# Battery-powered ankle exoskeleton

## Who needs it
Gait laboratories and rehabilitation clinics want to help both ankles push off during walking, with no cable to a wall or bench. Mass on the foot and shin tires a wearer more than the same mass on the trunk.

## What it must do
- Peak torque 30 N m at each ankle, 10 N m sustained
- Travel 50° toes down and 30° toes up, at 225°/s
- Lift the toes lightly in swing
- Tell stance from swing, and measure ankle angle and the torque that really reaches the foot
- Run 0.4 h on one charge, from 24 V and with 180 W of motor power in all

## Wearing it
- Complete mass 2.5 kg
- Medium wearer: ankle axis 107 mm above the floor; calf about 100 mm across, 330 mm above the floor
- Support on the shin adjustable in height by 75 mm, without tools
- Anything worn on the trunk fits 175 mm wide, 190 mm high and 90 mm deep, apart from the harness, cables and the stop's pull tag

## Safety and use
- A hand-pulled stop cuts motor power without software
- Battery changed without tools
- Indoors, dry, at room temperature

## Volume and cost
- 30 sets a year
- A premium research product: function and low mass come before price

## Who makes it
A small mechatronics firm with machining, sheet-metal work, printing, welding and electronics assembly. Outside suppliers offer castings, mouldings, springs, gears, sewn goods and surface treatment.

---

## What 30 N m does to the body and the cable
In mid-adjustment the shin is held about 225 mm above the ankle, so it takes 30 / 0.225 = 133 N. The leg's middle lies 68.5 mm inboard of the support beside it, so that force also twists the support with 133 × 0.0685 = 9 N m. Set 43 mm lower, the shin takes 165 N and the twist is 11 N m.

A cable on a 40 mm radius pulls 30 / 0.040 = 750 N. The sheath turns through about 200° between trunk and ankle. With a PTFE liner (friction 0.08) it passes e^(−0.08 × 3.49) = 76%, so the motor end must pull 990 N.

## Motors at the waist, one above the other
Motors on the calf would shorten the sheath and save part of that 24%. But each gearmotor weighs 203 g and would swing with every step, so motors, battery and board go to the waist.

A gearmotor is about 118 mm long with its shaft. Two end to end need 235 mm, and the limit is 175. I lay them one above the other, 23 mm apart, with the shafts pointing to opposite sides. The board lies over them.

## From motor to ankle
Winding the cable on a small drum is simplest. At 8.3 mm radius, though, a 2 mm cable bends round only eight times its own diameter and tires quickly. A drum of 20 mm radius spares the cable but asks 20 N m of the gearhead. So a 04C chain runs round an 8-tooth sprocket of 8.3 mm radius, and a cable is looped to each chain end. The stage gives 40 / 8.3 = 4.82:1.

A 22 mm, 90 W motor with an 89:1 planetary gearhead drives each side. Gearhead, chain and sheath together pass about 53%.

- **Sustained:** 0.045 N m × 89 × 4.82 × 0.53 = 10 N m.
- **Peak:** 30 N m takes about 9.7 A a motor, 19.4 A for both, just under the 20 A fuse.
- **Speed:** 16,300 rpm / 89 / 4.82 gives 228°/s.

Peak torque and top speed cannot come together: that would be 118 W at one ankle.

With the chain's loss the sprocket needs 990 × 0.0083 / 0.97 = 8.5 N m, which puts 16 × 8,500 / (π × 6³) = 200 MPa of shear in the 6 mm shaft. The 42CrMo4 sprocket is pressed on the shaft's flat, which carries the torque, and a weld keeps it there. A bearing outside the sprocket supports the shaft's tip.

## A cartridge that closes the force
The chain pulls the shaft down with 990 N while the sheath pushes up with the same force. One printed nylon cartridge a side holds both, so the casing between them stays out of this path. Each sheath ends in a turned aluminium seat. Its 14 mm flange round a 9 mm hole presses the nylon with 990 / 90 = 11 MPa. Milled aluminium blocks clamp the gearheads.

## A tube with the pulley inside
A flat bar beside the leg is easy to make. In aluminium, 22 mm wide and as heavy as the tube I choose, it would twist about 4° under 9 N m over 225 mm. A 22 mm square tube with a 1.6 mm wall twists about 0.3° away from its windows. The upright is therefore 6061-T6 tube, 303 mm long, sawn and milled.

The pulley turns in the tube's plane, and its rim passes through 12 × 17 mm windows. The tube's corners stay whole beside them. A closed rim could not be put in, so the milled 7075 pulley has a gap at its top, closed by a snapped-in nylon bridge. At 50° toes down the front cable leaves the groove 28° from the top and the bridge ends at 27°, so no cable bears on it.

Two 6 × 13 × 5 flanged bearings sit in the tube's side walls on a 6 mm shoulder bolt. A 1:1 gear pair turns a magnet inside the tube for the angle signal.

## Measuring torque at the foot
Motor current is a poor measure: if liner friction rises from 0.08 to 0.10, the ankle loses 7% at the same current. I bolt a 7075 transducer between pulley and footplate. Its slotted neck sees 30,000 × 7.5 / 2,584 = 87 MPa, which strains the gauges well and is far below yield. A force-sensing film under the ball of the foot detects stance.

## Foot, shin and sheath ends
The footplate needs a sole, a heel and a tall side tab in one shell. Milled from solid, it would start as about 5 kg of aluminium, and cast in A356 the pair would weigh 0.36 kg. Low mass comes before price, so the shell is laid up in carbon fibre, which costs more but at the same thickness brings the pair down to 0.21 kg. It is mostly 1.5 to 3.5 mm thick, with the most plies on the outer side, which carries the torque. A strand of fibre fills the tight corner round the sole, and a glass-fibre ply keeps the carbon off the aluminium transducer.

A nylon cuff sits on a slider that a cam lever clamps to the tube. It moves 43 mm down to the sheath clip and 44 mm up to a stop screw.

At the ankle a sheath pushes with up to 750 N on a hollow M5 adjuster in a milled 6061 bracket, since nylon would creep there. A key carries the thrust into the tube wall. The adjuster leans 12°, on the pulley's tangent, so the cable leaves it straight.

## Processes for 30 sets
Injection moulds would not pay at this volume. Cartridges, casing, covers, cuffs, sliders and knobs are sintered in PA12, and fits that matter are reamed. Most loaded metal pieces are milled or turned. A moulding supplier lays up the footplates in one open mould a side, and their screw holes are drilled afterwards. Webbing and foam are cut flat. Motors, bearings, chain, sheaths, driver modules, fan and battery are bought.

## Wires and the stop
Signal cables follow the sheaths and are tied to them three times a leg. The foot's cable hangs in a slack loop at the ankle and ends in a clamp. The pull-stop's contact holds on two transistors that feed both the drivers and the controller.

## Assembly and service
1. The angle sensor slides up the tube. The bridge goes into the windows, the pulley comes from below, and the two are clicked together.
2. Bearings, axle and transducer follow, then brackets, clip, slider, cuff and footplate.
3. Each drive is built up with its chain, bolted into its cartridge, and pushed with it into the casing from the side.
4. Cables are drawn through. With the foot square and the chain's rear and front end pins 50.8 and 31.8 mm below the shaft's middle, they are crimped, then tensioned by equal turns of both adjusters.

Two M4 screws release a cuff. The battery lies under a latched lid.

## Check against the brief
- **30 N m peak:** missed. The torque sum holds, but the gearhead runs above its usual rating and the ankle bearings beyond their static rating. I treat the bearings as wearing parts. Gearhead and bearings must become types rated for these loads, which adds mass and takes room; the types and the room for them have to be worked out.
- **10 N m sustained:** to be tested. The motors lie under the board, and their cooling is unproven.
- **Travel:** 50° toes down is reached without load, but the rear cable eye then has only about 5.5 mm of run left before the sprocket, and it isn't shown that a full pull stretches cable and sheath by less. 30° toes up is missed: a cable eye then clears the sprocket by only about 0.3 mm, which the cable's stretch can use up, although the chain is centred at crimping and the controller keeps to the limit. Software alone must not guard an ankle: it needs fixed stops just past both limits, and a longer chain, so that they act before an eye touches even when a full pull stretches the cable. The stops' place and the chain's length have to be worked out together, and with the upright, which takes the stops' load.
- **225°/s:** to be tested under load; the sum gives 228.
- **Toe lift, stance, angle and torque signals:** provided; to be calibrated.
- **24 V, 180 W:** met, with two 90 W motors.
- **0.4 h:** to be tested. A nominal 48 Wh allows at most 120 W on average; at the full 180 W it lasts only 0.27 h. If walking takes more than 120 W, the battery must grow, and its mass and room have to be worked out.
- **2.5 kg:** missed, at an estimated 2.7 kg, although the carbon-fibre footplates save about 0.15 kg. Aluminium in the upright and pulley is the price of simple manufacture. The new gearheads, bearings, stops and uprights add mass, so I must ask the buyer before release what mass is acceptable.
- **Fit to a medium wearer:** ankle height met at 107 mm; calf met, with the cuff about 100 mm across inside and, in mid-travel, 107 + 225 = 332 mm above the floor; cuff comfort to be tested.
- **Shin height:** met, 87 mm without tools, though at the very bottom the signal cable has only about 8 mm below the cuff to turn aside.
- **Trunk pack:** met as drawn, 152 × 170 × 79 mm with sheath ends and latch lip; to be checked again with the larger gearheads.
- **Stop without software, battery without tools:** met.
- **Indoor, dry use:** met; the pack is open and unsealed.
- **Cost:** not costed.

The upright is the other weak spot. With the cuff in mid-travel I estimate 196 MPa at a small screw hole against a yield of 240. At the lowest setting the twist is about a quarter larger, which leaves little or no margin there. A broken upright can make the wearer fall, so its wall must grow thicker outward, with the pieces round it to match, since the sensor gear inside has only 0.4 mm to spare a side; the size has to be worked out for that setting, and adds mass. The upright needs a strength test at that setting and a fatigue test; the footplate needs a fatigue test too, and one of its stiffness, since carbon fibre laid in all directions reaches about 50 GPa against aluminium's 72.

## Open points
The model that follows does not yet have the new gearheads and ankle bearings, the fixed stops, the longer chain or the thicker uprights. Release waits for all of them, for the buyer's answer on mass and for the tests named above.

design.py (build123d, millimetres) builds the pieces and their assembly, and ends with product, the parts list, where each made piece names the folder of its shop programs. Its other words: bodies: what moves as one, the first standing still; joins: how the copies of a body hold; joints: a tree, each at 0 in the pose drawn; stops: copies that meet at the end of a range; couples: gears, screws, belts and cables; springs: their two ends; cables: drawn only; order: each copy with the way it comes from, and how far; show: about six seconds of the product at work; stands: false if it is held, hung or bolted down; limbs: a latch, tab or flap that bends as part of its piece; yearly: how many are made in a year; spec: the ratings, loads, sizes and flows of such a product; drives: what moves each axis; tools: tool points with their payload. Part 1 of 4:

FILE: design.py
"""Untethered ankle exoskeleton: two lower-leg units, driven through Bowden cables from a pack at the waist."""

import math

from build123d import *


# ---- Lower-leg unit. Its origin is the ankle axis, in the middle of the tube; x outward, y to the toes.
ANKLE_Z = 107  # above the footplate's underside
LEG_X = 190  # half the stance, to the tubes
TOES_DOWN, TOES_UP = 50, 30
PLAY = 0.2  # a side, between printed pieces

TUBE, TUBE_WALL, TUBE_R = 22, 1.6, 3
TUBE_TOP, TUBE_NOSE, NOSE_END, TUBE_BREAK = 293, 10, 4, 0.3
FACE = TUBE / 2
FORK_W, FORK_Z = 18.6, 2.5  # front and rear walls end here, clear of the pulley's spoke
WINDOW_W, WINDOW_Z, WINDOW_R = 12, (27, 44), 4.5  # the pulley's rim passes through; the tube's corners stay whole beside it, and carry the cuff's twist

AXLE_D, AXLE_L, AXLE_THREAD, AXLE_BORE = 6, 24, 9.5, 6.03
ANKLE_BEARING = dict(bore=6, inner=8.2, outer=13, width=5, flange=15, lip=1.1)  # F686ZZ
BEARING_X, BEARING_SEAT = FACE + ANKLE_BEARING["lip"], ANKLE_BEARING["outer"] + 0.03  # room for retaining compound
HUB_X, HUB_D = BEARING_X - ANKLE_BEARING["width"], 11

PULLEY_R, ROPE_D = 40, 2  # to the middle of the cable
RIM_IN, RIM_OUT, RIM_W, RIM_BEVEL, GROOVE_W = 33.5, 41.5, 7, 0.8, 4
BRIDGE_W = 5.6  # it lies aside in the tube's windows while the pulley goes in
BRIDGE_ASIDE, PULLEY_ASIDE = 2.9, (2.2, 1.5)  # off their places until then: the bridge one way, the pulley the other way and low
HORN_ANGLE, BEVEL_END, RIM_END = 27, 76, 145  # each side of the top: where the bridge keys in, the bevel runs out, the rim ends
KEY_R, KEY_W, KEY_DEEP, KEY_END = 36.2, 2.5, 1.8, 1.5
DETENT_X, DETENT_W, DETENT_DEEP = -1.2, 2, 0.7  # a bead on each end of the bridge clicks into its horn
BASE_W, SPOKE_W, MILLED_R, HORN_ROOT_R = 11, 8, 3, 6
BASE_OUTLINE = [(SPOKE_W / 2, 0, 0), (SPOKE_W / 2, -26, 8), (26.5, -26, 1), (30.5, -33.5, 1), (20, -37.5, MILLED_R), (20, -42, 1), (7.5, -42, 1), (7.5, -31, MILLED_R)]
CRIMP_Y, CRIMP_Z, CRIMP_D, CRIMP_L = 7.5, -37, 6, 6.5
TUNNEL_R, TUNNEL_D, TUNNEL_Z = 15, GROOVE_W + 0.2, CRIMP_Z + (ROPE_D - GROOVE_W) / 2  # the cable's bend from the groove to its crimp
LUG_HOLES, LUG_HOLE = [(22.5, -5.5), (20.5, -13)], 3.1
LUG_R, LUG_IN, LUG_OUT, LUG_BLEND = 4.5, -14.5, 9, 3

MODULE, GEAR_TEETH, GEAR_W, BACKLASH = 0.6, 28, 4, 0.12
HUB_GEAR_W, HUB_FLANGE_D, HUB_BEVEL = GEAR_W + 0.8, MODULE * (GEAR_TEETH + 2) + 0.2, 1.3
SENSOR_Z = 16.9
STUB_BORE, STUB_X = 8, 5.5
STUB_D = {1: STUB_BORE - 0.04, -1: STUB_BORE - 0.2}  # the magnet's journal runs close; the far one lets the hubs be out of line
MAGNET_D, MAGNET_L = 6, 3
MAGNET_BORE = MAGNET_D + 0.1
# Timing: the magnet is glued in with its north pole toward a hole in the gear. A 1.4 pin through tube, outer hub and gear holds that hole level
# while the pulley is meshed, spoke in line with the tube. So the field is nil with the foot square, and its peaks lie 40 degrees outside the travel
TIMING_Y, TIMING_D = -6, 1.5
HUB_PINHOLES, HUB_PINHOLE = [(-6.2, 4), (0, 0), (6.2, 4)], 1.2
SENSOR_HUB_X = FACE - TUBE_WALL
SENSOR_HUB_TOP, HUB_MOUTH, HUB_FLOOR = 9.5, GEAR_W / 2 + 0.25, 8.3
HALL, HALL_Z, HALL_BEND_X = (3, 4, 1.5), 5.4, 7.6  # flat over the magnet's middle, it reads the radial field: 110 mT x the sine of the angle
HUB_SCREW_Y, HUB_SCREW, HUB_SCREW_L, HUB_HOLE = 6.5, 2.2, 8, 2.4  # one flush screw holds each hub
HUB_HEAD = 2.24 * HUB_SCREW

CELL_T = 10  # the torque transducer
CELL_X = LUG_IN - CELL_T
RING_OUT, RING_IN, WING_R = 18, 13, 4.5
CAP_D, CAP_T, CAP_RIM, CAP_SKIRT_L = 17.5, 0.8, 0.3, 6.5  # the nut's cap
CAP_SKIRT_D, CAP_LEAD, CAP_BORE, CAP_ROOF = RING_IN + 0.1, 0.6, 10, 2  # its skirt is pressed into the ring, and hollow over the nut
NECK_W, NECK_SLOT, NECK_SLOT_Z = 15, 6.5, (-30, -10)
BOSS_Z, BOSS_PITCH, BOSS_D, BOSS_H, BOSS_BEVEL = -37, 17, 10, 2, 0.7
BOSSES = [(k * BOSS_PITCH, BOSS_Z) for k in (-1, 0, 1)]
COVER_SCREWS = [(-12.8, -6), (12.8, -6)]
WING_Z, BAR_H, CELL_FILLET, NECK_FILLET = (-12, -2.5), 8, 2.5, 4
GAUGE, GAUGE_Z = (6, 0.2, 9), -21

COVER_X, EDGE_R = (CELL_X - 2.5, LUG_IN - 0.5), 0.6
COVER_OUTLINE = [(8.7, 33.5), (8.7, 22), (10.5, 9), (14, 5.5), (16.3, -1.5), (-16.3, -1.5), (-16, 4.5), (-18, 8), (-19.5, 17), (-19.5, 21.5), (-8.7, 21.5), (-8.7, 33.5)]
CLAMP_X, CLAMP_BACK, CLAMP_Z, SQUEEZE = -21, -13.5, (22.3, 33.5), 0.3
CLAMP_SCREWS = [(y, z) for y in (-5.2, 5.2) for z in (25.2, 30.4)]
SIGNAL_D, LEAD_D = 4.5, 2
SOCKET_Y, SOCKET_Z, SOCKET_W = (-19, -11), 13, 7

TAB_X, TAB_TOP, PLATE, ARCH_T, THIN_T = CELL_X - BOSS_H, -21, 3.5, 2, 1.5
SOLE_Z = PLATE - ANKLE_Z  # its upper face
FACET_Z, CREASE_R, FLOOR_R, FLOOR_R_IN = -88, 5, 1.2, 4  # below this crease the wall leans in to the sole
BALL = (-75, 124)  # of the foot
ROCKER_START, ROCKER_R, ROCKER_ANGLE = 12, 55, 20  # from the ball
THIN_X, THIN_Y = (-48, -85), (-10, 55, 116)  # the outer side carries the torque; from there the sole thins toward arch, heel and ball
HEEL_X, HEEL_Y = -63, -22
HEEL = [  # round that centre, from the tab to the arch: angle, radius, lean below the crease, wall, height of the rim
    (0, TAB_X - HEEL_X, 35, PLATE, -17), (30, 34.5, 29, 2.5, -37), (60, 33.5, 18, 1.8, -48), (90, 34, 8, THIN_T, -64),
    (120, 35, 5, THIN_T, -79), (150, 34, 5, THIN_T, -89), (180, 31, 5, ARCH_T, -97)]
RUN_OUT = 26  # from there the rim runs out along the arch in one arc, since the shell would crack at a step
SIDE_EDGE = [(21, TAB_TOP), (30, -45), (51, -72), (66, -83), (100, -98)]  # the side wall runs out into the sole
SIDE_RIDGE, SIDE_RIDGE_Y = 2.5, (24, 55, 112, 134)  # a ridge on the side wall's outer face swells ahead of the tab, and ends at the toe
ARCH = [(-93.5, HEEL_Y), (-92, 30), (-96, 70), (-104, 96), (-119, 126)]
FOREFOOT = [(-127, 141, 25), (-120, 162, 12), (-48, 168, 8), (-33, 138, 0)]  # x, y, radius of the corner
FOOT_X, FOOT_Y = -130, (-60, 180)  # the room that it takes
FSR, FSR_T, FSR_TAIL = 56, 1.2, (11, 34)
TAB_HOLE, WIRE_Y = 5.3, -8  # the force sensor's wires rise on the tab, and leave over the heel's rim

BRACKET_W, BRACKET_SLOT, BRACKET_BEVEL = 14, 7.2, 0.8
CHEEK_DEEP, CHEEK_BACK, CHEEK_KNEE, CHEEK_TOP, CHEEK_R = 1.7, 17, 63, (-2.5, -10), 3  # each cheek lies back from the head and the spine
BRACKET_FOOT, BRACKET_FRONT = (23.5, 44.5), (8.3, -8)
BRACKET_BASE, BRACKET_BASE_W = 3, 18  # its base reaches the tube's corners, so the screws don't dent the wall
SEAT_Z, SEAT_TILT = 80, 12  # the adjuster's axis is a tangent of the pulley, so the cable leaves it straight
SEAT = ((PULLEY_R - SEAT_Z * math.sin(math.radians(SEAT_TILT))) / math.cos(math.radians(SEAT_TILT)), SEAT_Z)
BRACKET_SCREWS, BRACKET_HOLE = (49.5, 63.5), 4.1  # tightened to 1 N m over their lock nuts' drag
BRACKET_MID, BRACKET_KEY, BRACKET_KEY_H = sum(BRACKET_SCREWS) / 2, (12, 4), TUBE_WALL + 0.5  # a key in the tube's wall takes the sheath's thrust
BRACKET_POCKETS = [(WINDOW_Z[0], BRACKET_MID - 1 - BRACKET_SLOT / 2), (BRACKET_MID + 1 + BRACKET_SLOT / 2, BRACKET_SCREWS[1] + 3)]  # the cable's slot, either side of its rib
BRACKET_DRILL, RIB_NOTCH, ADJUSTER_HOLE = 4.3, 4, 5.4
NUT_BACK, NUT_FLOOR, NUT_WINDOW, NUT_WINDOW_R = -4.05, -7.4, (10, 4.9), 1.2  # the nut slides into a window across the head, whose back keeps it from turning
NUT_RELIEF_D, NUT_RELIEF_IN = 2, 0.6  # the two corners behind the nut are drilled out
LUG_H, LUG_D = 1.8, 2.6
ADJUSTER_AF, ADJUSTER_HEAD, ADJUSTER_SHANK, ADJUSTER_OUT, ADJUSTER_TRAVEL = 8, 9, 21, 12.5, 6  # out: from the bracket to the head, as drawn
ADJUSTER_BORE, ADJUSTER_FLARE, RELIEF_D, RELIEF_W = 2.5, 3.3, 3.9, 1.6
SHEATH_D, SHEATH_BORE, SHEATH_SEAT, SEAT_D = 6, 3, 7, 6.1
KNOB_D, KNOB_H, KNOB_FLOOR, KNOB_FLUTES, KNOB_LIFT = 13, 15, 1, 6, ADJUSTER_TRAVEL + LUG_H + PLAY
SPRING_D, SPRING_WIRE, SPRING_COILS, SPRING_FREE, SPRING_L = 7.6, 0.45, 3, 17, ADJUSTER_OUT - KNOB_FLOOR  # inside the knob, it keeps that between its lugs
SHEATH_Y, LUG_Y = 18.5, KNOB_D / 2 + 0.45

CLIP_BAND, SLIDER_BAND = 28.6, 30
CLIP_Z, CLIP_WIRE_X = (140, 155), -19
CLIP_MID, CLIP_PAD = sum(CLIP_Z) / 2, (17.5, 26)  # the plate on its outer side: its face, and its width
UPPER_BAND, LOWER_BAND = (232, 249), (198, 211)
CUFF_X, CUFF_SCREWS, CUFF_TRAVEL = -16.5, (206, 241), (CLIP_Z[1] - LOWER_BAND[0], TUBE_TOP - UPPER_BAND[1])
# A screw in the tube's outer face passes under the clamp's ears, and stops the lower band when the clamp is level with the tube's top
CUFF_STOP, CUFF_STOP_L, CUFF_STOP_HEAD, CUFF_STOP_WAY = 2, 4, 3.8, (5, 2.3)
CUFF_STOP_Z = LOWER_BAND[1] + CUFF_TRAVEL[1] + CUFF_STOP_HEAD / 2
SPINE_W = 26  # between the slider's bands, behind the cuff
EAR, EAR_X, SLIT = 6, 31, 2.4
CAM_X, CAM_Z, CAM_R, CAM_RISE, CAM_OVER = 24.5, sum(UPPER_BAND) / 2, 6, 0.8, 0.25
CAM_Y = -(EAR + 0.8 + CAM_R + CAM_RISE)
CAM_DRAW = 1.3  # the shut cam draws the ears together by this much: they are drawn sprung open, with the bolt's head that far in them
LEVER_W, LEVER_L, CAM_PIN_D = 13, 38, 6
CUFF_RIDGE, CUFF_RIDGE_ARC, CUFF_BEVEL, CUFF_SEAT_T = 5.5, 150, 4, 4
CUFF_CENTRE, CUFF_R, CUFF_LONG, CUFF_FLARE, CUFF_T, CUFF_H = (-68.5, 10), 52, 4, 3.5, 2, 52
CUFF_ENDS, TAPE_T = (171, 551), 1.5  # degrees; the ends slide over each other, with the strap between them
TAPE_Z, TAPE_ROOT, TAPE_TAIL, BAR_AT, BAR_D = (211, 241), 570, 520, 435, 6  # the strap is drawn round a bar on the shin's side, and hooks back on itself
CUFF_RIM = [(171, 245), (270, 250), (360, 254), (450, 258), (551, 251)]

# ---- Waist pack. Its origin is at the top of its back; x to the wearer's right, y up, z away from the wearer.
PACK_Y, PACK_TOP = -125, 1020  # where the wearer carries it
PACK_H, PACK_HALF, PACK_D = 150, 76, 75
CARTRIDGE_D, FLANGE_T, CARTRIDGE_IN, CARTRIDGE_WALL, END_WALL = 40, 4, 52.5, 4, 7
END_BLOCK, END_BLEND = 18, 3  # the end wall is backed by a block on its open side, and by the unslotted end of the outer wall
MOTOR_Z = CARTRIDGE_D / 2
MOTOR_Y = {1: -21, -1: -44}  # right and left: the motors lie one above the other
MOTOR_D, MOTOR_L, GEARHEAD_L, GEARHEAD_X = 22, 49, 45, 57
SHAFT_D, SHAFT_L, PILOT_D, GEARHEAD_PCD = 6, 18.5, 12, 17
GEARHEAD_SCREWS = (45, 90, 135)
BLOCK_L, BLOCK_X, BLOCK_BOLT_X, BLOCK_BOLT, BLOCK_HOLE = 36, (52.5, 59.5), 56, 14.5, 3.1
BLOCK_H, BLOCK_BOSS, BLOCK_RIB, BLOCK_BLEND, RAIL_H = MOTOR_Z - FLANGE_T - 0.05, 6, 3, 2.5, 1.8
GEARHEAD_HOLE, GEARHEAD_HEAD = 2.2, 4.48
EAR_BOLTS, EAR_BOSS = [(45, -5.5), (45, -93)], 8
TIP_BEARING = dict(bore=6, inner=8.4, outer=15, width=5, flange=17, lip=1.2)  # F696ZZ; it takes half of the chain's 990 N
TIP_SEAT = TIP_BEARING["outer"] + 0.03  # room for retaining compound
TIP_D = SHAFT_D - 0.03  # likewise: the shaft's tip is lapped, so the bearing slides on and no press loads the gearhead
CHAIN_X = (BLOCK_X[1] + PACK_HALF - TIP_BEARING["width"]) / 2  # midway between motor block and tip bearing, 1.8 clear of each
SPROCKET_TEETH, SPROCKET_T, SPROCKET_TIP = 8, 2.5, 9.3
# The sprocket's hub is pressed onto a flat of the shaft, up to the flat's end: that places it and takes the torque
SPROCKET_HUB_D, SPROCKET_HUB, SPROCKET_BORE, SHAFT_FLAT = 9, (-4.75, 3.75), SHAFT_D - 0.03, 0.5
CHAIN_PITCH, ROLLER_D, CHAIN_PIN, PLATE_H, PLATE_T, CHAIN_INNER, CHAIN_W = 6.35, 3.3, 2.3, 6, 0.8, 3.2, 7.9  # ISO 04C
CHAIN_RUNS = {1: 8, -1: 5}  # pitches in the outer and the inner run; past either limit of the ankle an eye meets the sprocket, before the pulley can reach the tube
SPROCKET_R = CHAIN_PITCH / 2 / math.sin(math.pi / SPROCKET_TEETH)
GUIDE_NOSE, GUIDE_BELLY, GUIDE_L, GUIDE_T = 3, 4.5, 6.5, 4.6  # the cable's line round its guide
SWAGE_Y = (-20, -13)
FERRULE_D, FERRULE_L = 7, 12
# The bosses of the sheaths are turned seats, whose flanges spread the thrust on the nylon at 11 MPa
BOSS_FLANGE, BOSS_NECK, BOSS_L, BOSS_SPIGOT, FERRULE_SEAT = 14, 11, 7.5, (9, END_WALL - 0.5), (FERRULE_D + 0.1, 5)
SPIGOT_PLAY = 0.04  # room for glue
EYE_POCKET = (7.2, 1)  # the cable's sleeve runs into the seat, to this depth past the wall: the left rear eye has 15 to spare at toes up
HINGE_LUGS, LUG_X, LUG_Z, LUG_T, COVER_LUG = {-18: -1, -73: 1}, 70, 45.5, 6, 3.1  # y of each lug's face, and the way it looks
CHAIN_COVER_X, CHAIN_COVER_Y, TONGUE, BEAD_R = 60, (-3.5, -1.5), 1.5, 0.9
RELIEF_T, RELIEF_SCREWS, RELIEF_DEEP, LEAD_Z = 3.5, (11, 33), 6.8, 26
RELIEF_Y = END_WALL / 2 - PACK_H

FLOOR_Z, CASING_HALF = (FLANGE_T + 0.2, FLANGE_T + 2.7), CARTRIDGE_IN - 0.3
BOARD_Z, BOARD_T, BOARD_HALF, BOARD_Y = 42, 1.6, 48, (-86, -2)
BOARD_HOLES, BOARD_HOLE = [(-30, -6), (30, -6), (-43.5, -81.5), (43.5, -81.5)], 3.2
BOARD_TAB, SOCKET_H = ((13, 39), -97), 11  # two tabs reach under the battery cover; the modules stand on sockets and headers
DRIVER, DRIVERS, DRIVER_HEADERS = (37.5, 53.3), [(-19.2, -37.5), (19.2, -37.5)], (20, -21.5)
CONTROLLER, CONTROLLER_AT = (61, 17.8), (0, -74.5)
PHASE_AT, HALL_AT, SENSOR_AT = (42.5, -19.5), (44, -34.5), (44.5, -54.5)  # plugs at the right edge; mirrored at the left
SUPPLY_AT, FUSE_AT, STOP_AT, FAN_PLUG_AT = (17.2, -91), (29.5, -91), (-34, -91), (-25, -91)  # clear of the microcontroller's USB socket and card
STOP_PLUG_H = 9.8  # JST XH, which the fan's PH plug doesn't fit
VH_PITCH, VH_HOLE = 3.96, 1.7  # JST VH pins
XT30_PITCH, FUSE_PINS, POWER_HOLE = 5, (9.92, 3.4), 1.8  # XT30 plug; holder of a mini blade fuse
BATTERY, BATTERY_AT = (74, 30, 63), (0, -124)  # six pouch cells 5 x 61 x 66 and their protection board
INLET_Y, INLET_Z, BALANCE_AT = -95, 30, (42.5, -128, 46)
BELT_SCREWS = [(x, y) for x in (-28, 28) for y in (-32.5, -65.5)]
BELT_BOSS_Z = 11.5
COVER_HALF, COVER_T, COVER_Z, SEAM_Y = 62, 2, CARTRIDGE_D + 2, -89
FAN_S, FAN_T, FAN_P, FAN_BORE, FAN_HUB, FAN_BLADES, FAN_Y, FAN_BOSS = 40, 10, 32, 37.4, 21, 7, -33, 4.6
FAN_SCREWS = [(x, FAN_Y + y) for x in (-FAN_P / 2, FAN_P / 2) for y in (-FAN_P / 2, FAN_P / 2)]
LID_HINGE, LID_OPEN, LID_HALF = (-PACK_H - 3.5, 3.5), 180, 42
LID_END, LID_SHOULDER, LID_NOSE, SEAM_STEP = -146, -139, 49, (24, 2.5)
LATCH_W, LATCH_ROOT, LATCH_TIP, LATCH_LIP, LATCH_PRESS = 32, -116, -82, 4, 4.5
KEEPER, HOOK_W, BARB = (-75.5, 65), 14, 2  # the tip of a tooth; the barb behind it lets go across the cover's pull
COVER_OPEN = 135
STOP_Y, STOP_Z = -50, 65
VENT_W, VENT_ROWS = 5, (COVER_Z + 7, COVER_Z + 15.5, COVER_Z + 24)

# ---- Harness, in the frame of the whole device; sized for the medium wearer
WEBBING_T, BELT_W, STRAP_W, PAD_T = 1.5, 50, 25, 8
BELT_Z, BELT_BACK, BELT_R, BELT_SIDE = PACK_TOP - 49, 81, 93.5, 30
HIP_X, HIP_Y = BELT_BACK + BELT_R + WEBBING_T, PACK_Y + WEBBING_T + BELT_R + BELT_SIDE / 2
BELT_HOLES, BELT_HOLE, PAD_HOLE = [(x, PACK_TOP + y - BELT_Z) for x, y in BELT_SCREWS], 3.8, 12
PAD_WRAP = 80  # degrees round each hip
PAD_EDGE = [(0, 66, -73), (BELT_BACK, 66, -73), (105, 42, -44), (135, 27, -28), (220, 27, -28)]  # along the belt; top and bottom
THIGH_Z, THIGH_R, THIGH_FLAT = 655, 45, 33
SHEATH_BEND, SHEATH_STUB, SHEATH_STRAIGHT, TIED = 80, 20, TUBE_TOP + 45, SHEATH_D / 2 + 0.05
SHEATH_WAY = [  # x, y, z, and half the sheaths' spacing: one easy S round the hip, which pays out 50 as the leg swings forward; 200 degrees of bends in all
    (69, -152, 775, TIED), (94, -143, 720, 3.3), (140, -100, 682, TIED), (164, -51, THIGH_Z, 3.3), (186, 0, 550, TIED)]
SIGNAL_BESIDE, LEAD_BESIDE, TIE = (1.2, 5), (-2.4, 4.2), (2.5, 1)  # where the cables lie against the sheaths; the ties round all four
GLIDE, GLIDE_Z, GLIDE_BAR = (STRAP_W + 6, 22, 5.5), 800, 3.5
BELT_BUCKLE = dict(strap=BELT_W, w=57, h=10, l=88, socket=61, slot=4.6, bar=5, wall=1.8, ring=9)  # both halves have a ladder lock
THIGH_BUCKLE = dict(strap=STRAP_W, w=31, h=8, l=56, socket=38, slot=3.5, bar=3.2, wall=1.4, ring=6)
TAIL_WRAP, TAIL_LIFT = 35, 0.1  # degrees that each free end lies back round the corner, and its gap


# ================================================================ helpers
X, Y, Z = Vector(1, 0, 0), Vector(0, 1, 0), Vector(0, 0, 1)


def side(x):
    """Sketch plane across the ankle axis: its coordinates are y and z."""
    return Plane.YZ.offset(x)


def front(y):
    """Sketch plane whose coordinates are x and z; it extrudes toward -y."""
    return Plane.XZ.offset(-y)


def polar(r, angle):
    return r * math.cos(math.radians(angle)), r * math.sin(math.radians(angle))


def both(points):
    """The points and their mirror images in the first coordinate, as one outline."""
    return [*points, *[(-u, *rest) for u, *rest in reversed(points)]]


def block(xs, ys, zs, mode=Mode.ADD):
    with Locations((sum(xs) / 2, sum(ys) / 2, sum(zs) / 2)):
        Box(abs(xs[1] - xs[0]), abs(ys[1] - ys[0]), abs(zs[1] - zs[0]), mode=mode)


def along(at, way):
    """A place whose z points that way."""
    return Plane(at, z_dir=way).location


def rod(d, start, end, mode=Mode.ADD):
    run = Vector(end) - Vector(start)
    with Locations(along(Vector(start) + run / 2, run)):
        Cylinder(d / 2, run.length, mode=mode)


def bore(d, start, end):
    rod(d, start, end, Mode.SUBTRACT)


def cone(d0, d1, start, end, mode=Mode.SUBTRACT):
    run = Vector(end) - Vector(start)
    with Locations(along(Vector(start) + run / 2, run)):
        Cone(d0 / 2, d1 / 2, run.length, mode=mode)


def outline(points):
    """A polygon, whichever way round its points run."""
    area = sum(a[0] * b[1] - b[0] * a[1] for a, b in zip(points, [*points[1:], points[0]]))
    return points if area > 0 else points[::-1]


def shape(points, mode=Mode.ADD):
    Polygon(*outline(list(points)), align=None, mode=mode)


def corners(sketch, points, within=0.6):
    return [v for v in sketch.vertices() if any(math.dist((v.X, v.Y), p) < within for p in points)]


def rounded(points):
    """A polygon from (u, v, radius of the corner)."""
    with BuildSketch() as sketch:
        shape([p[:2] for p in points])
        for u, v, r in points:
            if r:
                fillet(corners(sketch, [(u, v)], 0.01), r)
    return sketch.face()


def capsule(a, b, r):
    with Locations(((a[0] + b[0]) / 2, (a[1] + b[1]) / 2)):
        SlotCenterToCenter(math.dist(a, b), 2 * r, rotation=math.degrees(math.atan2(b[1] - a[1], b[0] - a[0])))


def turned(points):
    """A solid of revolution about z, from its (r, z) outline."""
    with BuildPart() as part:
        with BuildSketch(Plane.XZ):
            shape(points)
        revolve(axis=Axis.Z)
    return part.part


def left_hand(part):
    with BuildPart() as other:
        add(part)
        mirror(about=Plane.YZ, mode=Mode.REPLACE)
    return other.part


def gear_sketch(phase):
    """Involute teeth, 20 degrees; a tooth stands at the angle phase."""
    pitch = MODULE * GEAR_TEETH / 2
    base, root, tip = pitch * math.cos(math.radians(20)), pitch - 1.25 * MODULE, pitch + MODULE
    involute = lambda r: math.tan(math.acos(base / r)) - math.acos(base / r)
    half = lambda r: math.degrees((math.pi * MODULE / 2 - BACKLASH / 2) / (2 * pitch) + involute(pitch) - involute(max(r, base)))
    with BuildSketch() as gear:
        with BuildLine():
            for k in range(GEAR_TEETH):
                a = phase + k * 360 / GEAR_TEETH
                for s in (-1, 1):
                    Line(polar(root, a + s * half(base)), polar(base, a + s * half(base)))
                    ThreePointArc(*[polar(r, a + s * half(r)) for r in (base, pitch, tip)])
                Line(polar(tip, a - half(tip)), polar(tip, a + half(tip)))
                Line(polar(root, a + half(base)), polar(root, a + 360 / GEAR_TEETH - half(base)))
        make_face()
    return gear.sketch


# ================================================================ standard parts
BUTTON = {3: (5.7, 1.65, 2), 4: (7.6, 2.2, 2.5), 5: (9.5, 2.75, 3)}  # ISO 7380: head, height, key
CAP_HEADS = {CUFF_STOP: CUFF_STOP_HEAD, 4: 7}  # ISO 4762
PAN = {2: (4, 1.6), 2.2: (4.2, 1.83), 2.9: (5.5, 2.41), 3.5: (6.6, 2.9)}
NUTS = {3: (5.5, 2.4), 4: (7, 3.2), 5: (8, 4.7), 8: (13, 4)}
WASHERS = {4: (4.3, 9, 0.8), 5: (5.3, 10, 1)}


def socket(af, top, depth):
    with Locations((0, 0, top - depth / 2)):
        add(Solid.extrude(Face(Wire.make_polygon([(*polar(af / math.sqrt(3), 60 * k), -depth / 2) for k in range(6)])), (0, 0, depth)), mode=Mode.SUBTRACT)


def shank(d, length):
    return [(0, -length), (0.38 * d, -length), (d / 2, 0.12 * d - length)]


def make_button_screw(d, length):
    head, high, key = BUTTON[d]
    with BuildPart() as screw:
        with BuildSketch(Plane.XZ):
            with BuildLine():
                Polyline((0.22 * head, high), (0, high), *shank(d, length), (d / 2, 0), (head / 2, 0), (head / 2, 0.15 * high))
                RadiusArc((head / 2, 0.15 * high), (0.22 * head, high), -0.7 * head)
            make_face()
        revolve(axis=Axis.Z)
        socket(key, high, 0.6 * high)
    return screw.part


def make_countersunk_screw(d, length):
    with BuildPart() as screw:
        add(turned([*shank(d, length), (d / 2, -0.62 * d), (1.12 * d, 0), (0, 0)]))
        socket(0.65 * d, 0, 0.4 * d)
    return screw.part


def make_cap_screw(d, length):
    rim = CAP_HEADS[d] / 2
    with BuildPart() as screw:
        add(turned([*shank(d, length), (d / 2, 0), (rim, 0), (rim, 0.9 * d), (rim - 0.085 * d, d), (0, d)]))
        socket(0.75 * d, d, 0.55 * d)
    return screw.part


def make_hexagon_bolt(d, length):
    with BuildPart() as bolt:
        with BuildSketch():
            RegularPolygon(1.75 * d / 2, 6, major_radius=False)
        extrude(amount=0.7 * d)
        add(turned([*shank(d, length), (d / 2, 0), (0, 0)]))
    return bolt.part


def make_pan_screw(d, length, tapping=True):
    head, high = PAN[d]
    tip = [(0, -length), (0.1 * d, -length), (d / 2, 0.8 * d - length)] if tapping else shank(d, length)
    with BuildPart() as screw:
        add(turned([*tip, (d / 2, 0), (head / 2, 0), (head / 2, 0.5 * high), (0.31 * head, high), (0, high)]))
        with Locations((0, 0, high)):
            for turn in (0, 90):
                Box(0.5 * head, 0.13 * head, high, rotation=(0, 0, turn), mode=Mode.SUBTRACT)
    return screw.part


def make_nut(d, lock=False):
    af, high = NUTS[d]
    with BuildPart() as nut:
        with BuildSketch():
            RegularPolygon(af / 2, 6, major_radius=False)
        extrude(amount=high)
        add(turned([(0, 0), (af / 2, 0), (0.6 * af, 0.13 * high), (0.6 * af, 0.87 * high), (af / 2, high), (0, high)]), mode=Mode.INTERSECT)
        if lock:
            cone(0.94 * af, 0.8 * af, (0, 0, high), (0, 0, high + 1.5), Mode.ADD)
        bore(d, (0, 0, 0), (0, 0, 2 * high))
    return nut.part


def make_ring(inside, outside, length):
    """Washers and sleeves stand on z = 0."""
    return turned([(inside / 2, 0), (outside / 2, 0), (outside / 2, length), (inside / 2, length)])


def make_insert(d):
    return turned([(d / 2, -4), (d / 2 + 0.5, -4), (d / 2 + 0.5, 0), (d / 2, 0)])


def make_pin(d, length):
    edge = min(0.1 * d, 0.3)
    return turned([(0, 0), (d / 2 - edge, 0), (d / 2, edge), (d / 2, length - edge), (d / 2 - edge, length), (0, length)])


def make_inner_ring(size):
    """Flanged bearings have the flange's outer face on z = 0."""
    return turned([(size["bore"] / 2, -size["width"]), (size["inner"] / 2, -size["width"]), (size["inner"] / 2, 0), (size["bore"] / 2, 0)])


def make_outer_ring(size):
    shield, race, out, wide = size["inner"] / 2 + 0.05, size["outer"] / 2 - 1, size["outer"] / 2, size["width"]
    return turned([(shield, -0.3), (race, -0.3), (race, 0), (size["flange"] / 2, 0), (size["flange"] / 2, -size["lip"]), (out, -size["lip"]),
                   (out, 0.2 - wide), (out - 0.2, -wide), (race, -wide), (race, 0.3 - wide), (shield, 0.3 - wide)])


def make_shoulder_bolt():
    """ISO 7379 form; the shoulder ends on z = 0."""
    with BuildPart() as bolt:
        add(turned([*shank(5, AXLE_THREAD), (2.5, -2.4), (1.93, -1.9), (1.93, 0), (AXLE_D / 2, 0), (AXLE_D / 2, AXLE_L), (5, AXLE_L), (5, AXLE_L + 4.1), (4.6, AXLE_L + 4.5),
            (0, AXLE_L + 4.5)]))
        socket(3, AXLE_L + 4.5, 2.4)
    return bolt.part


# ================================================================ lower-leg unit
def nose_line():
    with BuildLine() as nose:
        ThreePointArc((-TUBE_NOSE, 0), (0, -TUBE_NOSE), (TUBE_NOSE, 0))
        for s in (-1, 1):
            Line((s * TUBE_NOSE, 0), (s * TUBE_NOSE, NOSE_END - 3))
            TangentArc((s * TUBE_NOSE, NOSE_END - 3), (s * FACE, NOSE_END), tangent=(0, 1))
    return nose.wire()


def make_upright():
    with BuildPart() as tube:
        with BuildSketch(Plane.XY.offset(-TUBE_NOSE)):
            RectangleRounded(TUBE, TUBE, TUBE_R)
            RectangleRounded(TUBE - 2 * TUBE_WALL, TUBE - 2 * TUBE_WALL, TUBE_R - TUBE_WALL, mode=Mode.SUBTRACT)
        extrude(amount=TUBE_TOP + TUBE_NOSE)
        with BuildSketch(side(0)):  # two round cheeks are left to carry the bearings
            with BuildLine():
                add(nose_line())
                Polyline((FACE, NOSE_END), (FACE, TUBE_TOP), (-FACE, TUBE_TOP), (-FACE, NOSE_END))
            make_face()
        extrude(amount=FACE, both=True, mode=Mode.INTERSECT)
        chamfer(tube.edges().group_by(Axis.Z)[-1], TUBE_BREAK)
        with BuildSketch(front(0)):
            with Locations((0, sum(WINDOW_Z) / 2)):
                RectangleRounded(WINDOW_W, WINDOW_Z[1] - WINDOW_Z[0], WINDOW_R)
            with Locations((0, FORK_Z - TUBE_NOSE)):
                RectangleRounded(FORK_W, 2 * TUBE_NOSE, WINDOW_R)
            with Locations(*[(0, z) for z in BRACKET_SCREWS]):
                Circle(BRACKET_HOLE / 2)
            with Locations((0, BRACKET_MID)):
                SlotOverall(*BRACKET_KEY)
        extrude(amount=FACE, both=True, mode=Mode.SUBTRACT)
        bore(BEARING_SEAT, (-FACE, 0, 0), (FACE, 0, 0))
        bore(TIMING_D, (0, TIMING_Y, SENSOR_Z), (FACE, TIMING_Y, SENSOR_Z))
        bore(CUFF_STOP, (0, 0, CUFF_STOP_Z), (FACE, 0, CUFF_STOP_Z))
        for s in (-1, 1):
            at = lambda depth: (s * (FACE - depth), s * HUB_SCREW_Y, SENSOR_Z)
            bore(HUB_HOLE, at(0), at(TUBE_WALL))
            cone(HUB_HEAD, HUB_HOLE, at(0), at((HUB_HEAD - HUB_HOLE) / 2))
    return tube.part


def from_top(r, angle):
    return polar(r, 90 - angle)


def sector(start, end):
    """Of the rim, between two angles from the top."""
    with BuildSketch() as plan:
        with BuildLine():
            arcs = [CenterArc((0, 0), r, 90 - end, end - start) for r in (RIM_IN, RIM_OUT)]
            for t in (0, 1):
                Line(arcs[0] @ t, arcs[1] @ t)
        make_face()
    return plan.face()


def spoke(hub):
    """Base and spoke, blended into a round of that diameter."""
    with BuildSketch() as plan:
        add(rounded(both(BASE_OUTLINE)))
        Circle(hub / 2)
        fillet(corners(plan, both([(SPOKE_W / 2, -math.sqrt(hub ** 2 - SPOKE_W ** 2) / 2)])), MILLED_R)
    return plan.face()


def lugs(grow=0):
    with BuildSketch() as plan:
        for s in (-1, 1):
            capsule(*[(s * y, z) for y, z in LUG_HOLES], LUG_R + grow)
    return plan.sketch


def pulley_outline(hub=HUB_D):
    (y0, z0), (y1, z1) = LUG_HOLES
    on_rim = lambda z, r=RIM_IN: (math.sqrt(r ** 2 - z ** 2), z)
    web = [(y0, z0 + LUG_R), on_rim(z0 + LUG_R, PULLEY_R), on_rim(z1 - LUG_R, PULLEY_R), (y1, z1 - LUG_R)]
    with BuildSketch() as plan:
        add([spoke(hub), *lugs().faces()])
        for s in (-1, 1):
            add(rounded([(s * y, z, 0) for y, z in web]))
            add(sector(*sorted((s * HORN_ANGLE, s * RIM_END))))
        fillet(corners(plan, both([on_rim(z0 + LUG_R)])), HORN_ROOT_R)
        fillet(corners(plan, both([on_rim(z1 - LUG_R), on_rim(BASE_OUTLINE[1][1]), on_rim(-30, RIM_OUT)]), 1), MILLED_R)
    return plan.face()


def groove_floor():
    with BuildSketch() as core:
        Circle(PULLEY_R - ROPE_D / 2)
        with Locations((0, TUNNEL_Z + GROOVE_W / 2)):
            Rectangle(2 * PULLEY_R, PULLEY_R, align=(Align.CENTER, Align.MAX), mode=Mode.SUBTRACT)
        fillet(core.vertices().group_by(Axis.Y)[0], TUNNEL_R)
    return core.face()


def cable_room():
    """The room for the cables: round the rim, then through each foot."""
    with BuildPart() as room:
        with BuildSketch(side(0)):
            with Locations((0, TUNNEL_Z - GROOVE_W / 2)):
                Rectangle(3 * PULLEY_R, 3 * PULLEY_R, align=(Align.CENTER, Align.MIN))
            add(groove_floor(), mode=Mode.SUBTRACT)
        extrude(amount=GROOVE_W / 2, both=True)
        fillet([e for e in room.edges() if abs(e.center().X) > 1 and e.center().length < 1.2 * PULLEY_R], GROOVE_W / 2 - 0.02)
    return room.part


def rim_bevels(width, start, end):
    """What is cut off both inner edges of the rim; the cutter leaves a cone at each end."""
    with BuildPart() as cut:
        for s in (-1, 1):
            tip, wide = s * (width / 2 - 2 * RIM_BEVEL), s * (width / 2 + RIM_BEVEL)
            with BuildSketch(Plane.XZ.rotated((-end, 0, 0))):
                shape([(tip, RIM_IN - RIM_BEVEL), (wide, RIM_IN + 2 * RIM_BEVEL), (wide, RIM_IN - 4 * RIM_BEVEL)])
            revolve(axis=Axis.X, revolution_arc=end - start)
            for at in (from_top(RIM_IN - RIM_BEVEL, a) for a in (start, end)):
                cone(0, 6 * RIM_BEVEL - 0.02, (tip + 0.01 * s, *at), (wide, *at), Mode.ADD)
    return cut.part


def horn_end(s):
    """In the plane of the pulley: x points into that horn from its end face, at the key."""
    return Location(from_top(KEY_R, s * HORN_ANGLE), 90 - s * (HORN_ANGLE + 90))


def keys(grow):
    """Tongues of the bridge, and with grow their slots in the horns."""
    with BuildSketch() as plan:
        with Locations(horn_end(-1), horn_end(1)):
            SlotOverall(2 * (KEY_DEEP + grow), KEY_W + 2 * grow)
    return plan.sketch


def make_pulley():
    with BuildPart() as pulley:
        with BuildSketch(side(0)):
            Circle(2 * PULLEY_R)
        extrude(amount=RIM_W / 2, both=True)
        extrude(side(LUG_IN) * lugs(), amount=LUG_OUT - LUG_IN)
        fillet([e for e in pulley.edges().filter_by(Plane.YZ) if abs(e.center().X) < RIM_W / 2 + 1 and e.length < PULLEY_R], LUG_BLEND)
        extrude(side(LUG_IN) * pulley_outline(), amount=LUG_OUT - LUG_IN, dir=(1, 0, 0), mode=Mode.INTERSECT)
        extrude(side(0) * spoke(HUB_D), amount=BASE_W / 2, both=True)
        extrude(side(-RIM_W / 2) * spoke(HUB_FLANGE_D), amount=(RIM_W - HUB_GEAR_W) / 2, dir=(1, 0, 0))  # the gear lies against this flange
        with Locations(along((0, 0, 0), (1, 0, 0))):  # hub: its ends bear on the inner rings only
            add(turned([(r, s * x) for s in (-1, 1) for r, x in [(0, HUB_X), (HUB_D / 2 - HUB_BEVEL, HUB_X), (HUB_D / 2, HUB_X - HUB_BEVEL)][::-s]]))
        add(cable_room(), mode=Mode.SUBTRACT)
        bore(TUNNEL_D, (0, -PULLEY_R, TUNNEL_Z), (0, PULLEY_R, TUNNEL_Z))
        extrude(side(KEY_END + PLAY) * keys(0.15), amount=-RIM_W, mode=Mode.SUBTRACT)
        with BuildSketch(side(DETENT_X)):
            with Locations(horn_end(-1), horn_end(1)):
                Rectangle(2 * DETENT_DEEP, 2 * (RIM_OUT - RIM_IN))
        extrude(amount=DETENT_W / 2, both=True, mode=Mode.SUBTRACT)
        for s in (-1, 1):
            add(rim_bevels(RIM_W, *sorted((s * (HORN_ANGLE - 5), s * BEVEL_END))), mode=Mode.SUBTRACT)
            cone(AXLE_BORE, AXLE_BORE + 0.6, (s * (HUB_X - 0.3), 0, 0), (s * HUB_X, 0, 0))
        bore(AXLE_BORE, (-FACE, 0, 0), (FACE, 0, 0))
        for y, z in both(LUG_HOLES):
            bore(LUG_HOLE, (LUG_IN, y, z), (LUG_OUT, y, z))
            cone(3, 6.72, (LUG_OUT - 1.86, y, z), (LUG_OUT, y, z))
    return pulley.part


def make_bridge():
    with BuildPart() as bridge:
        extrude(side(0) * sector(0.15 - HORN_ANGLE, HORN_ANGLE - 0.15), amount=BRIDGE_W / 2, both=True)
        extrude(side(-BRIDGE_W / 2) * keys(0), amount=KEY_END + BRIDGE_W / 2)  # pushed in from the side
        for s in (-1, 1):
            ends = [(side(DETENT_X).location * horn_end(s) * Pos(-0.25, y)).position for y in (-KEY_W + 0.3, KEY_W - 0.3)]
            rod(DETENT_W - 0.4, *ends)
        add(cable_room(), mode=Mode.SUBTRACT)
        add(rim_bevels(BRIDGE_W, -HORN_ANGLE - 5, HORN_ANGLE + 5), mode=Mode.SUBTRACT)
    return bridge.part


def make_hub_gear():
    """Teeth too fine to mill: a printed ring, keyed on the spoke and glued to the hub"""
    with BuildPart() as gear:
        with BuildSketch(side(0)):
            add(gear_sketch(90))
            add(offset(spoke(HUB_D), 0.1, mode=Mode.PRIVATE), mode=Mode.SUBTRACT)
            with Locations((0, -HUB_D / 2)):
                Rectangle(2 * HUB_D, HUB_D, align=(Align.CENTER, Align.MAX), mode=Mode.SUBTRACT)
        extrude(amount=HUB_GEAR_W / 2, both=True)
    return gear.part


def make_gear_shaft():
    """A print's journals would float under the sensor: it is turned and hobbed from aluminium, and runs in reamed nylon"""
    with BuildPart() as gear:
        extrude(side(0) * gear_sketch(90 + 180 / GEAR_TEETH), amount=GEAR_W / 2, both=True)
        for s, d in STUB_D.items():
            with Locations(along((0, 0, 0), s * X)):
                add(make_pin(d, STUB_X))
        bore(MAGNET_BORE, (STUB_X - MAGNET_L, 0, 0), (STUB_X, 0, 0))
        bore(TIMING_D, (-GEAR_W, TIMING_Y, 0), (GEAR_W, TIMING_Y, 0))
    return gear.part


def make_sensor_hub():
    with BuildPart() as hub:
        with BuildSketch(side(SENSOR_HUB_X)) as flange:
            shape(both([(4, 7), (SENSOR_HUB_X - 0.4, 5), (SENSOR_HUB_X - 0.4, -6), (2, -7)]))  # its flats lie between the tube's walls
            fillet(flange.vertices(), 1.5)
        extrude(amount=-2.5)
        fillet(hub.edges().group_by(Axis.X)[0], EDGE_R)
        with BuildSketch(side(SENSOR_HUB_X)) as barrel:
            shape(both([(3, SENSOR_HUB_TOP), (4.6, SENSOR_HUB_TOP - 1.5), (4.6, 2)]))
            Circle(STUB_BORE / 2 + 1.4)
            capsule((0, 0), (HUB_SCREW_Y, 0), 2.4)
            fillet([v for v in barrel.vertices() if v.Y > 7], 1)
        extrude(amount=HUB_MOUTH - SENSOR_HUB_X)
        cone(STUB_BORE + 2.8, STUB_BORE + 4.4, (SENSOR_HUB_X - 3.3, 0, 0), (SENSOR_HUB_X - 2.5, 0, 0), Mode.ADD)  # the barrel runs out into the flange
        with BuildSketch():  # its edges clear the tube's inside corners
            RectangleRounded(2 * SENSOR_HUB_X, 2 * (SENSOR_HUB_X - PLAY), TUBE_R - TUBE_WALL + PLAY)
        extrude(amount=SENSOR_HUB_TOP, both=True, mode=Mode.INTERSECT)
        bore(STUB_BORE, (HUB_MOUTH, 0, 0), (HUB_FLOOR, 0, 0))  # reamed
        cone(STUB_BORE + 0.6, STUB_BORE, (HUB_MOUTH, 0, 0), (HUB_MOUTH + 0.3, 0, 0))
        for y, z in HUB_PINHOLES:
            bore(HUB_PINHOLE, (HUB_MOUTH, y, z), (SENSOR_HUB_X, y, z))
        bore(TIMING_D, (HUB_MOUTH, TIMING_Y, 0), (SENSOR_HUB_X, TIMING_Y, 0))
        wide = (-HALL[1] / 2 - PLAY, HALL[1] / 2 + PLAY)
        block((HUB_MOUTH, HUB_FLOOR), wide, (0, HALL_Z + HALL[2] / 2), Mode.SUBTRACT)  # the sensor is glued to the roof of this pocket
        block((2 * HALL_BEND_X - HUB_FLOOR, HUB_FLOOR), wide, (0, SENSOR_HUB_TOP), Mode.SUBTRACT)
        bore(1.7, (HUB_MOUTH, HUB_SCREW_Y, 0), (SENSOR_HUB_X, HUB_SCREW_Y, 0))
    return hub.part


def make_hall_sensor():
    """Its leads are bent up through the hub's roof."""
    with BuildPart() as sensor:
        with Locations((STUB_X - MAGNET_L / 2, 0, HALL_Z)):
            Box(*HALL)
        for y in (-1.27, 0, 1.27):
            block((STUB_X, HALL_BEND_X + 0.2), (y - 0.2, y + 0.2), (HALL_Z - 0.2, HALL_Z + 0.2))
            block((HALL_BEND_X - 0.2, HALL_BEND_X + 0.2), (y - 0.2, y + 0.2), (HALL_Z, SENSOR_HUB_TOP))
    return sensor.part


def transducer_outline():
    top, low = BOSS_Z + BAR_H / 2, BOSS_Z - BAR_H / 2
    waist = math.sqrt(BOSS_D ** 2 - BAR_H ** 2) / 2  # from a boss's centre to where the bar meets it
    wing = LUG_HOLES[1][0]
    with BuildSketch() as web:
        Circle(RING_OUT / 2)
        shape(both([(wing, WING_Z[1]), (wing, WING_Z[0]), (NECK_W / 2, WING_Z[0]), (NECK_W / 2, top), (BOSS_PITCH, top), (BOSS_PITCH, low)]))
        for s in (-1, 1):
            capsule(*[(s * y, z) for y, z in LUG_HOLES], WING_R)
        with Locations(*BOSSES):
            Circle(BOSS_D / 2)
        fillet(corners(web, both([(NECK_W / 2, WING_Z[0]), (NECK_W / 2, top), (BOSS_PITCH - waist, top), (BOSS_PITCH - waist, low), (waist, low)]), 0.01), NECK_FILLET)
        fillet([v for v in web.vertices() if abs(v.Y - WING_Z[1]) < 0.01 or abs(v.Y - WING_Z[0]) < 0.01 and abs(v.X) > NECK_W], CELL_FILLET)
    return web.face()


def make_transducer():
    with BuildPart() as cell:
        extrude(side(CELL_X) * transducer_outline(), amount=CELL_T, dir=(1, 0, 0))
        for y, z in BOSSES:
            cone(BOSS_D - 2 * BOSS_BEVEL, BOSS_D, (TAB_X, y, z), (TAB_X + BOSS_BEVEL, y, z), Mode.ADD)
            rod(BOSS_D, (TAB_X + BOSS_BEVEL, y, z), (CELL_X, y, z))
            bore(5, (TAB_X, y, z), (LUG_IN, y, z))
        with BuildSketch(side(CELL_X)):
            Circle(RING_IN / 2)
            with Locations((0, sum(NECK_SLOT_Z) / 2)):
                SlotOverall(NECK_SLOT_Z[1] - NECK_SLOT_Z[0], NECK_SLOT, rotation=90)
            with Locations(*both(LUG_HOLES)):
                Circle(3 / 2)
            with Locations(*COVER_SCREWS):
                Circle(2 / 2)
        extrude(amount=CELL_T, mode=Mode.SUBTRACT)
    return cell.part


def make_gauge():
    with BuildPart() as foil:
        Box(*GAUGE)
    return foil.part


def cap_outline():
    """Radius and height, from the skirt's end to the rim; z = 0 lies on the transducer's face."""
    skirt, rim = CAP_SKIRT_D / 2, CAP_D / 2
    return [(skirt - CAP_LEAD / 2, -CAP_SKIRT_L), (skirt, CAP_LEAD - CAP_SKIRT_L), (skirt, 0), (rim - 1, 0), (rim, CAP_T - CAP_RIM), (rim, CAP_T)]


def make_nut_cap():
    """A nail gets under its bevelled rim. It is turned from acetal, since a print's skirt would not hold the fit"""
    with BuildPart() as cap:
        add(turned([(0, -CAP_SKIRT_L), *cap_outline(), (0, CAP_T)]))
        bore(CAP_BORE, (0, 0, -CAP_SKIRT_L), (0, 0, CAP_T - CAP_ROOF))
    return cap.part

def make_wiring_cover_right():
    with BuildPart() as legs:  # they lie on the transducer's face
        with BuildSketch(side(COVER_X[0])):
            for y, z in COVER_SCREWS:
                capsule((y, z), (y, 0), 3.3)
        extrude(amount=CELL_X - COVER_X[0])
        fillet(legs.edges().group_by(Axis.X)[0], EDGE_R)
    with BuildPart() as cover:
        with BuildSketch(side(COVER_X[0])) as profile:
            shape(COVER_OUTLINE)
            fillet([v for v in profile.vertices() if v.Y > 0], 1.5)
        extrude(amount=COVER_X[1] - COVER_X[0])
        fillet([e for e in cover.edges().group_by(Axis.X)[0] if e.center().Z > 0], EDGE_R)
        add(legs.part)
        bore(RING_OUT + 0.8, (COVER_X[0], 0, 0), (COVER_X[1], 0, 0))
        block((COVER_X[1], CLAMP_BACK), (-7.5, 7.5), (CLAMP_Z[0], CLAMP_Z[1] - 0.5))
        block((CELL_X, COVER_X[1]), (-11.5, 11.5), (-3, 1), Mode.SUBTRACT)
        block((COVER_X[0], CLAMP_X), (-10, 10), (CLAMP_Z[0] - 0.2, CLAMP_Z[1]), Mode.SUBTRACT)
        block((CELL_X, COVER_X[1]), (SOCKET_Y[1] + 1, 7.5), (11, 20), Mode.SUBTRACT)  # room for the splices
        block((CLAMP_X - SOCKET_W / 2 - 0.1, CLAMP_X + SOCKET_W / 2 + 0.1), (-21, SOCKET_Y[1]), (SOCKET_Z - SOCKET_W / 2 - 0.1, SOCKET_Z + SOCKET_W / 2 + 0.1), Mode.SUBTRACT)
        bore(4, (CLAMP_X, SOCKET_Y[1] - 1, SOCKET_Z + 0.5), (CLAMP_X, SOCKET_Y[1] + 2, SOCKET_Z + 0.5))
        bore(SIGNAL_D, (CLAMP_X, 0, 19), (CLAMP_X, 0, CLAMP_Z[1]))
        for y, z in COVER_SCREWS:
            bore(2.3, (COVER_X[0], y, z), (CELL_X, y, z))
        for y, z in CLAMP_SCREWS:
            bore(1.7, (CLAMP_X, y, z), (CLAMP_BACK, y, z))
    return cover.part


def make_wiring_cover_left():
    return left_hand(make_wiring_cover_right())


def make_cable_clamp():
    with BuildPart() as clamp:
        with BuildSketch(side(COVER_X[0])):
            with Locations((0, sum(CLAMP_Z) / 2)):
                RectangleRounded(2 * COVER_OUTLINE[0][0], CLAMP_Z[1] - CLAMP_Z[0], 1.5)
            with Locations(*CLAMP_SCREWS):
                Circle(2.4 / 2, mode=Mode.SUBTRACT)
        extrude(amount=CLAMP_X - COVER_X[0])
        fillet(clamp.faces().sort_by(Axis.X)[0].outer_wire().edges(), EDGE_R)
        bore(SIGNAL_D, (CLAMP_X + SQUEEZE, 0, CLAMP_Z[0]), (CLAMP_X + SQUEEZE, 0, CLAMP_Z[1]))
    return clamp.part


def make_foot_socket():
    with BuildPart() as housing:
        block((-SOCKET_W / 2, SOCKET_W / 2), SOCKET_Y, (-SOCKET_W / 2, SOCKET_W / 2))
        block((-2.1, 2.1), (SOCKET_Y[0], SOCKET_Y[0] + 5), (-2.85, 2.85), Mode.SUBTRACT)
    return housing.part


def make_foot_plug():
    with BuildPart() as plug:
        block((-2, 2), (SOCKET_Y[0] - 6, SOCKET_Y[0] + 5), (-2.75, 2.75))
        block((-1.5, 1.5), (SOCKET_Y[0] - 4.5, SOCKET_Y[0] - 1), (2.75, 4.5))  # latch
        for z in (-1.4, 1.4):
            block((-0.9, 0.9), (SOCKET_Y[0] - 6, SOCKET_Y[0] - 4), (z - 0.9, z + 0.9), Mode.SUBTRACT)
    return plug.part


def foot_body(inside):
    """What the shell's outside or inside encloses: upright above the crease, leaning in below it, and open toward the arch."""
    floor, crease = (SOLE_Z, FACET_Z + 1) if inside else (-ANKLE_Z, FACET_Z)
    with BuildPart() as body:
        for z in (floor, crease, 0):
            heel = [Vector(HEEL_X, HEEL_Y) + polar(r - wall * inside - max(crease - z, 0) * math.tan(math.radians(lean)), -a) for a, r, lean, wall, _ in HEEL]
            ridge = [] if inside else [(heel[0].X + out, y) for out, y in zip((0, SIDE_RIDGE, SIDE_RIDGE, 0), reversed(SIDE_RIDGE_Y))]
            with BuildSketch(Plane.XY.offset(z)):
                with BuildLine():
                    add(Edge.make_spline(heel, [-Y, Y], parameters=[math.radians(a) * HEEL[0][1] for a, *_ in HEEL]))
                    Polyline(heel[-1], (heel[-1].X, FOOT_Y[1]), (heel[0].X, FOOT_Y[1]), *ridge, heel[0])
                make_face()
        loft(ruled=True)
        level = lambda z: [e for e in body.edges().filter_by_position(Axis.Z, z - 0.01, z + 0.01) if e.center().Y < FOOT_Y[1] - 1]
        fillet(level(crease), CREASE_R)
        fillet(level(floor), FLOOR_R_IN if inside else FLOOR_R)
        with BuildSketch(side(HEEL_X)):
            with BuildLine():
                start = (HEEL_Y + RUN_OUT, floor)
                run_out = TangentArc(start, (HEEL_Y, HEEL[-1][-1]), tangent=(-1, 0)) if inside else Line(start, (HEEL_Y, floor))
                Polyline(start, (FOOT_Y[1], floor), (FOOT_Y[1], 0), (HEEL_Y, 0), run_out @ 1)
            make_face()
        extrude(amount=FOOT_X - HEEL_X)
    return body.part


def toe_line(below):
    """Seen from the side: the toe's rise, that far below its upper face."""
    with BuildLine(mode=Mode.PRIVATE) as line:
        rise = JernArc((BALL[1] + ROCKER_START, SOLE_Z - below), (1, 0), ROCKER_R + below, ROCKER_ANGLE)
        PolarLine(rise @ 1, 20, ROCKER_ANGLE)
    return line.wire()


def foot_outside():
    """The footplate's outer and lower faces, and all that lies above them."""
    thin, toe = SOLE_Z - ARCH_T, toe_line(THIN_T)
    with BuildPart() as outside:
        add(foot_body(inside=False))
        with BuildSketch(side(0)):  # the underside, from toe to heel
            with BuildLine():
                add(toe)
                Polyline(toe @ 0, (THIN_Y[2], -ANKLE_Z), (THIN_Y[1], -ANKLE_Z), (THIN_Y[0], thin), (FOOT_Y[0], thin), (FOOT_Y[0], 0), ((toe @ 1).X, 0), toe @ 1)
            make_face()
        extrude(amount=FOOT_X, mode=Mode.INTERSECT)
        with BuildSketch(front(0)):  # ... and toward the arch
            shape([(THIN_X[0], -ANKLE_Z), (THIN_X[1], thin), (FOOT_X, thin), (FOOT_X, -ANKLE_Z)])
        extrude(amount=FOOT_Y[1], both=True, mode=Mode.SUBTRACT)
        with BuildSketch() as plan:  # arch and forefoot
            with BuildLine():
                Spline(*ARCH, tangents=[(0, 1), Vector(FOREFOOT[0][:2]) - Vector(ARCH[-1])])
                Polyline(ARCH[-1], *[p[:2] for p in FOREFOOT], (0, FOREFOOT[-1][1]), (0, FOOT_Y[0]), (FOOT_X, FOOT_Y[0]), (FOOT_X, HEEL_Y), ARCH[0])
            make_face()
            for x, y, r in FOREFOOT[:-1]:
                fillet(corners(plan, [(x, y)]), r)
        extrude(amount=-ANKLE_Z, mode=Mode.INTERSECT)
    return outside.part


def foot_shell():
    """The footplate as moulded, before its holes are drilled."""
    toe = toe_line(0)
    with BuildPart() as shell:
        add(foot_outside())
        with BuildSketch(side(0)):  # tab, side wall and toe
            with BuildLine():
                add(toe)
                Spline(*SIDE_EDGE, toe @ 0)
                Polyline(SIDE_EDGE[0], (FOOT_Y[0], TAB_TOP), (FOOT_Y[0], 1), ((toe @ 1).X, 1), toe @ 1)
            make_face()
        extrude(amount=FOOT_X, mode=Mode.SUBTRACT)
        add(split(foot_body(inside=True), front((toe @ 0).X), mode=Mode.PRIVATE), mode=Mode.SUBTRACT)
        for a, *_, rim in HEEL:  # the rim winds down round the heel
            with BuildSketch(Plane((HEEL_X, HEEL_Y, 0), x_dir=(*polar(1, -a), 0), z_dir=(*polar(1, -a - 90), 0))):
                shape([(20, rim), (45, rim), (45, 0), (20, 0)])
        loft(mode=Mode.SUBTRACT)
    return shell.part


def make_footplate_right():
    with BuildPart() as plate:
        add(foot_shell())
        for y, z in BOSSES:
            bore(TAB_HOLE, (TAB_X - PLATE, y, z), (TAB_X, y, z))
    return plate.part


def make_footplate_left():
    return left_hand(make_footplate_right())


def make_force_sensor():
    """About the ball of the foot, on the sole's upper face."""
    with BuildPart() as film:
        with BuildSketch(Plane.XY.offset(-1)) as plan:
            Rectangle(FSR, FSR)
            with Locations((0, -(FSR + FSR_TAIL[1]) / 2)):
                Rectangle(*FSR_TAIL)
            fillet([v for v in plan.vertices() if v.Y > -FSR / 2 - 1], 4)
        extrude(amount=12)
        with BuildSketch(side(0)):  # it follows the toe's rise
            with BuildLine():
                for h in (0, FSR_T):
                    Line((-2 * FSR, h), (ROCKER_START, h))
                    rise = CenterArc((ROCKER_START, ROCKER_R), ROCKER_R - h, -90, ROCKER_ANGLE)
                Line((-2 * FSR, 0), (-2 * FSR, FSR_T))
                Line(rise @ 1, rise @ 1 + Vector(*polar(FSR_T, ROCKER_ANGLE - 90)))
            make_face()
        extrude(amount=FSR, both=True, mode=Mode.INTERSECT)
    return film.part


TENSIONER = Location((0, *SEAT), (SEAT_TILT, 0, 0))  # of the front bracket: z along the adjuster, 0 on the bracket's top
ON_SEAT = Location(SEAT, SEAT_TILT)  # the same, seen from the side


def on_seat(out, up):
    return tuple((TENSIONER * Pos(0, out, up)).position)[1:]


def cable_at(z):
    """Where the front cable passes that height."""
    return 0, SEAT[0] + (SEAT_Z - z) * math.tan(math.radians(SEAT_TILT)), z


def bracket_profile():
    """Its side view, from the back of its top round to the back of its foot."""
    top = (FACE, SEAT_Z - (SEAT[0] - FACE) * math.tan(math.radians(SEAT_TILT)))
    return [top, on_seat(BRACKET_FRONT[0], 0), on_seat(*BRACKET_FRONT), BRACKET_FOOT, (FACE, BRACKET_FOOT[1])]


def cheek_line():
    """Where a cheek ends: up along the spine, then under the head; both ends run out past the bracket."""
    with BuildLine() as line:
        FilletPolyline((CHEEK_BACK, BRACKET_FOOT[1] - CHEEK_R), (CHEEK_BACK, CHEEK_KNEE), on_seat(*CHEEK_TOP), on_seat(BRACKET_FRONT[0] + CHEEK_R, CHEEK_TOP[1]), radius=CHEEK_R)
    return line.wire()


def cheek():
    line = cheek_line()
    with BuildSketch() as plan:
        with BuildLine():
            add(line)
            Polyline(line @ 1, ((line @ 1).X, (line @ 0).Y), line @ 0)
        make_face()
    return plan.face()


def nut_window():
    """About the adjuster's axis, on the bracket's top."""
    with BuildSketch() as window:
        with Locations((NUT_BACK, NUT_FLOOR)):
            RectangleRounded(*NUT_WINDOW, NUT_WINDOW_R, align=Align.MIN)
    return window.face()


NUT_RELIEFS = [(NUT_BACK + NUT_RELIEF_IN, NUT_FLOOR + up) for up in (NUT_RELIEF_IN, NUT_WINDOW[1] - NUT_RELIEF_IN)]


def bracket_key():
    """Its lower edge bears in the tube's slot."""
    return Pos(0, BRACKET_MID - PLAY / 2) * SlotOverall(BRACKET_KEY[0] - 2 * PLAY, BRACKET_KEY[1] - PLAY, mode=Mode.PRIVATE)
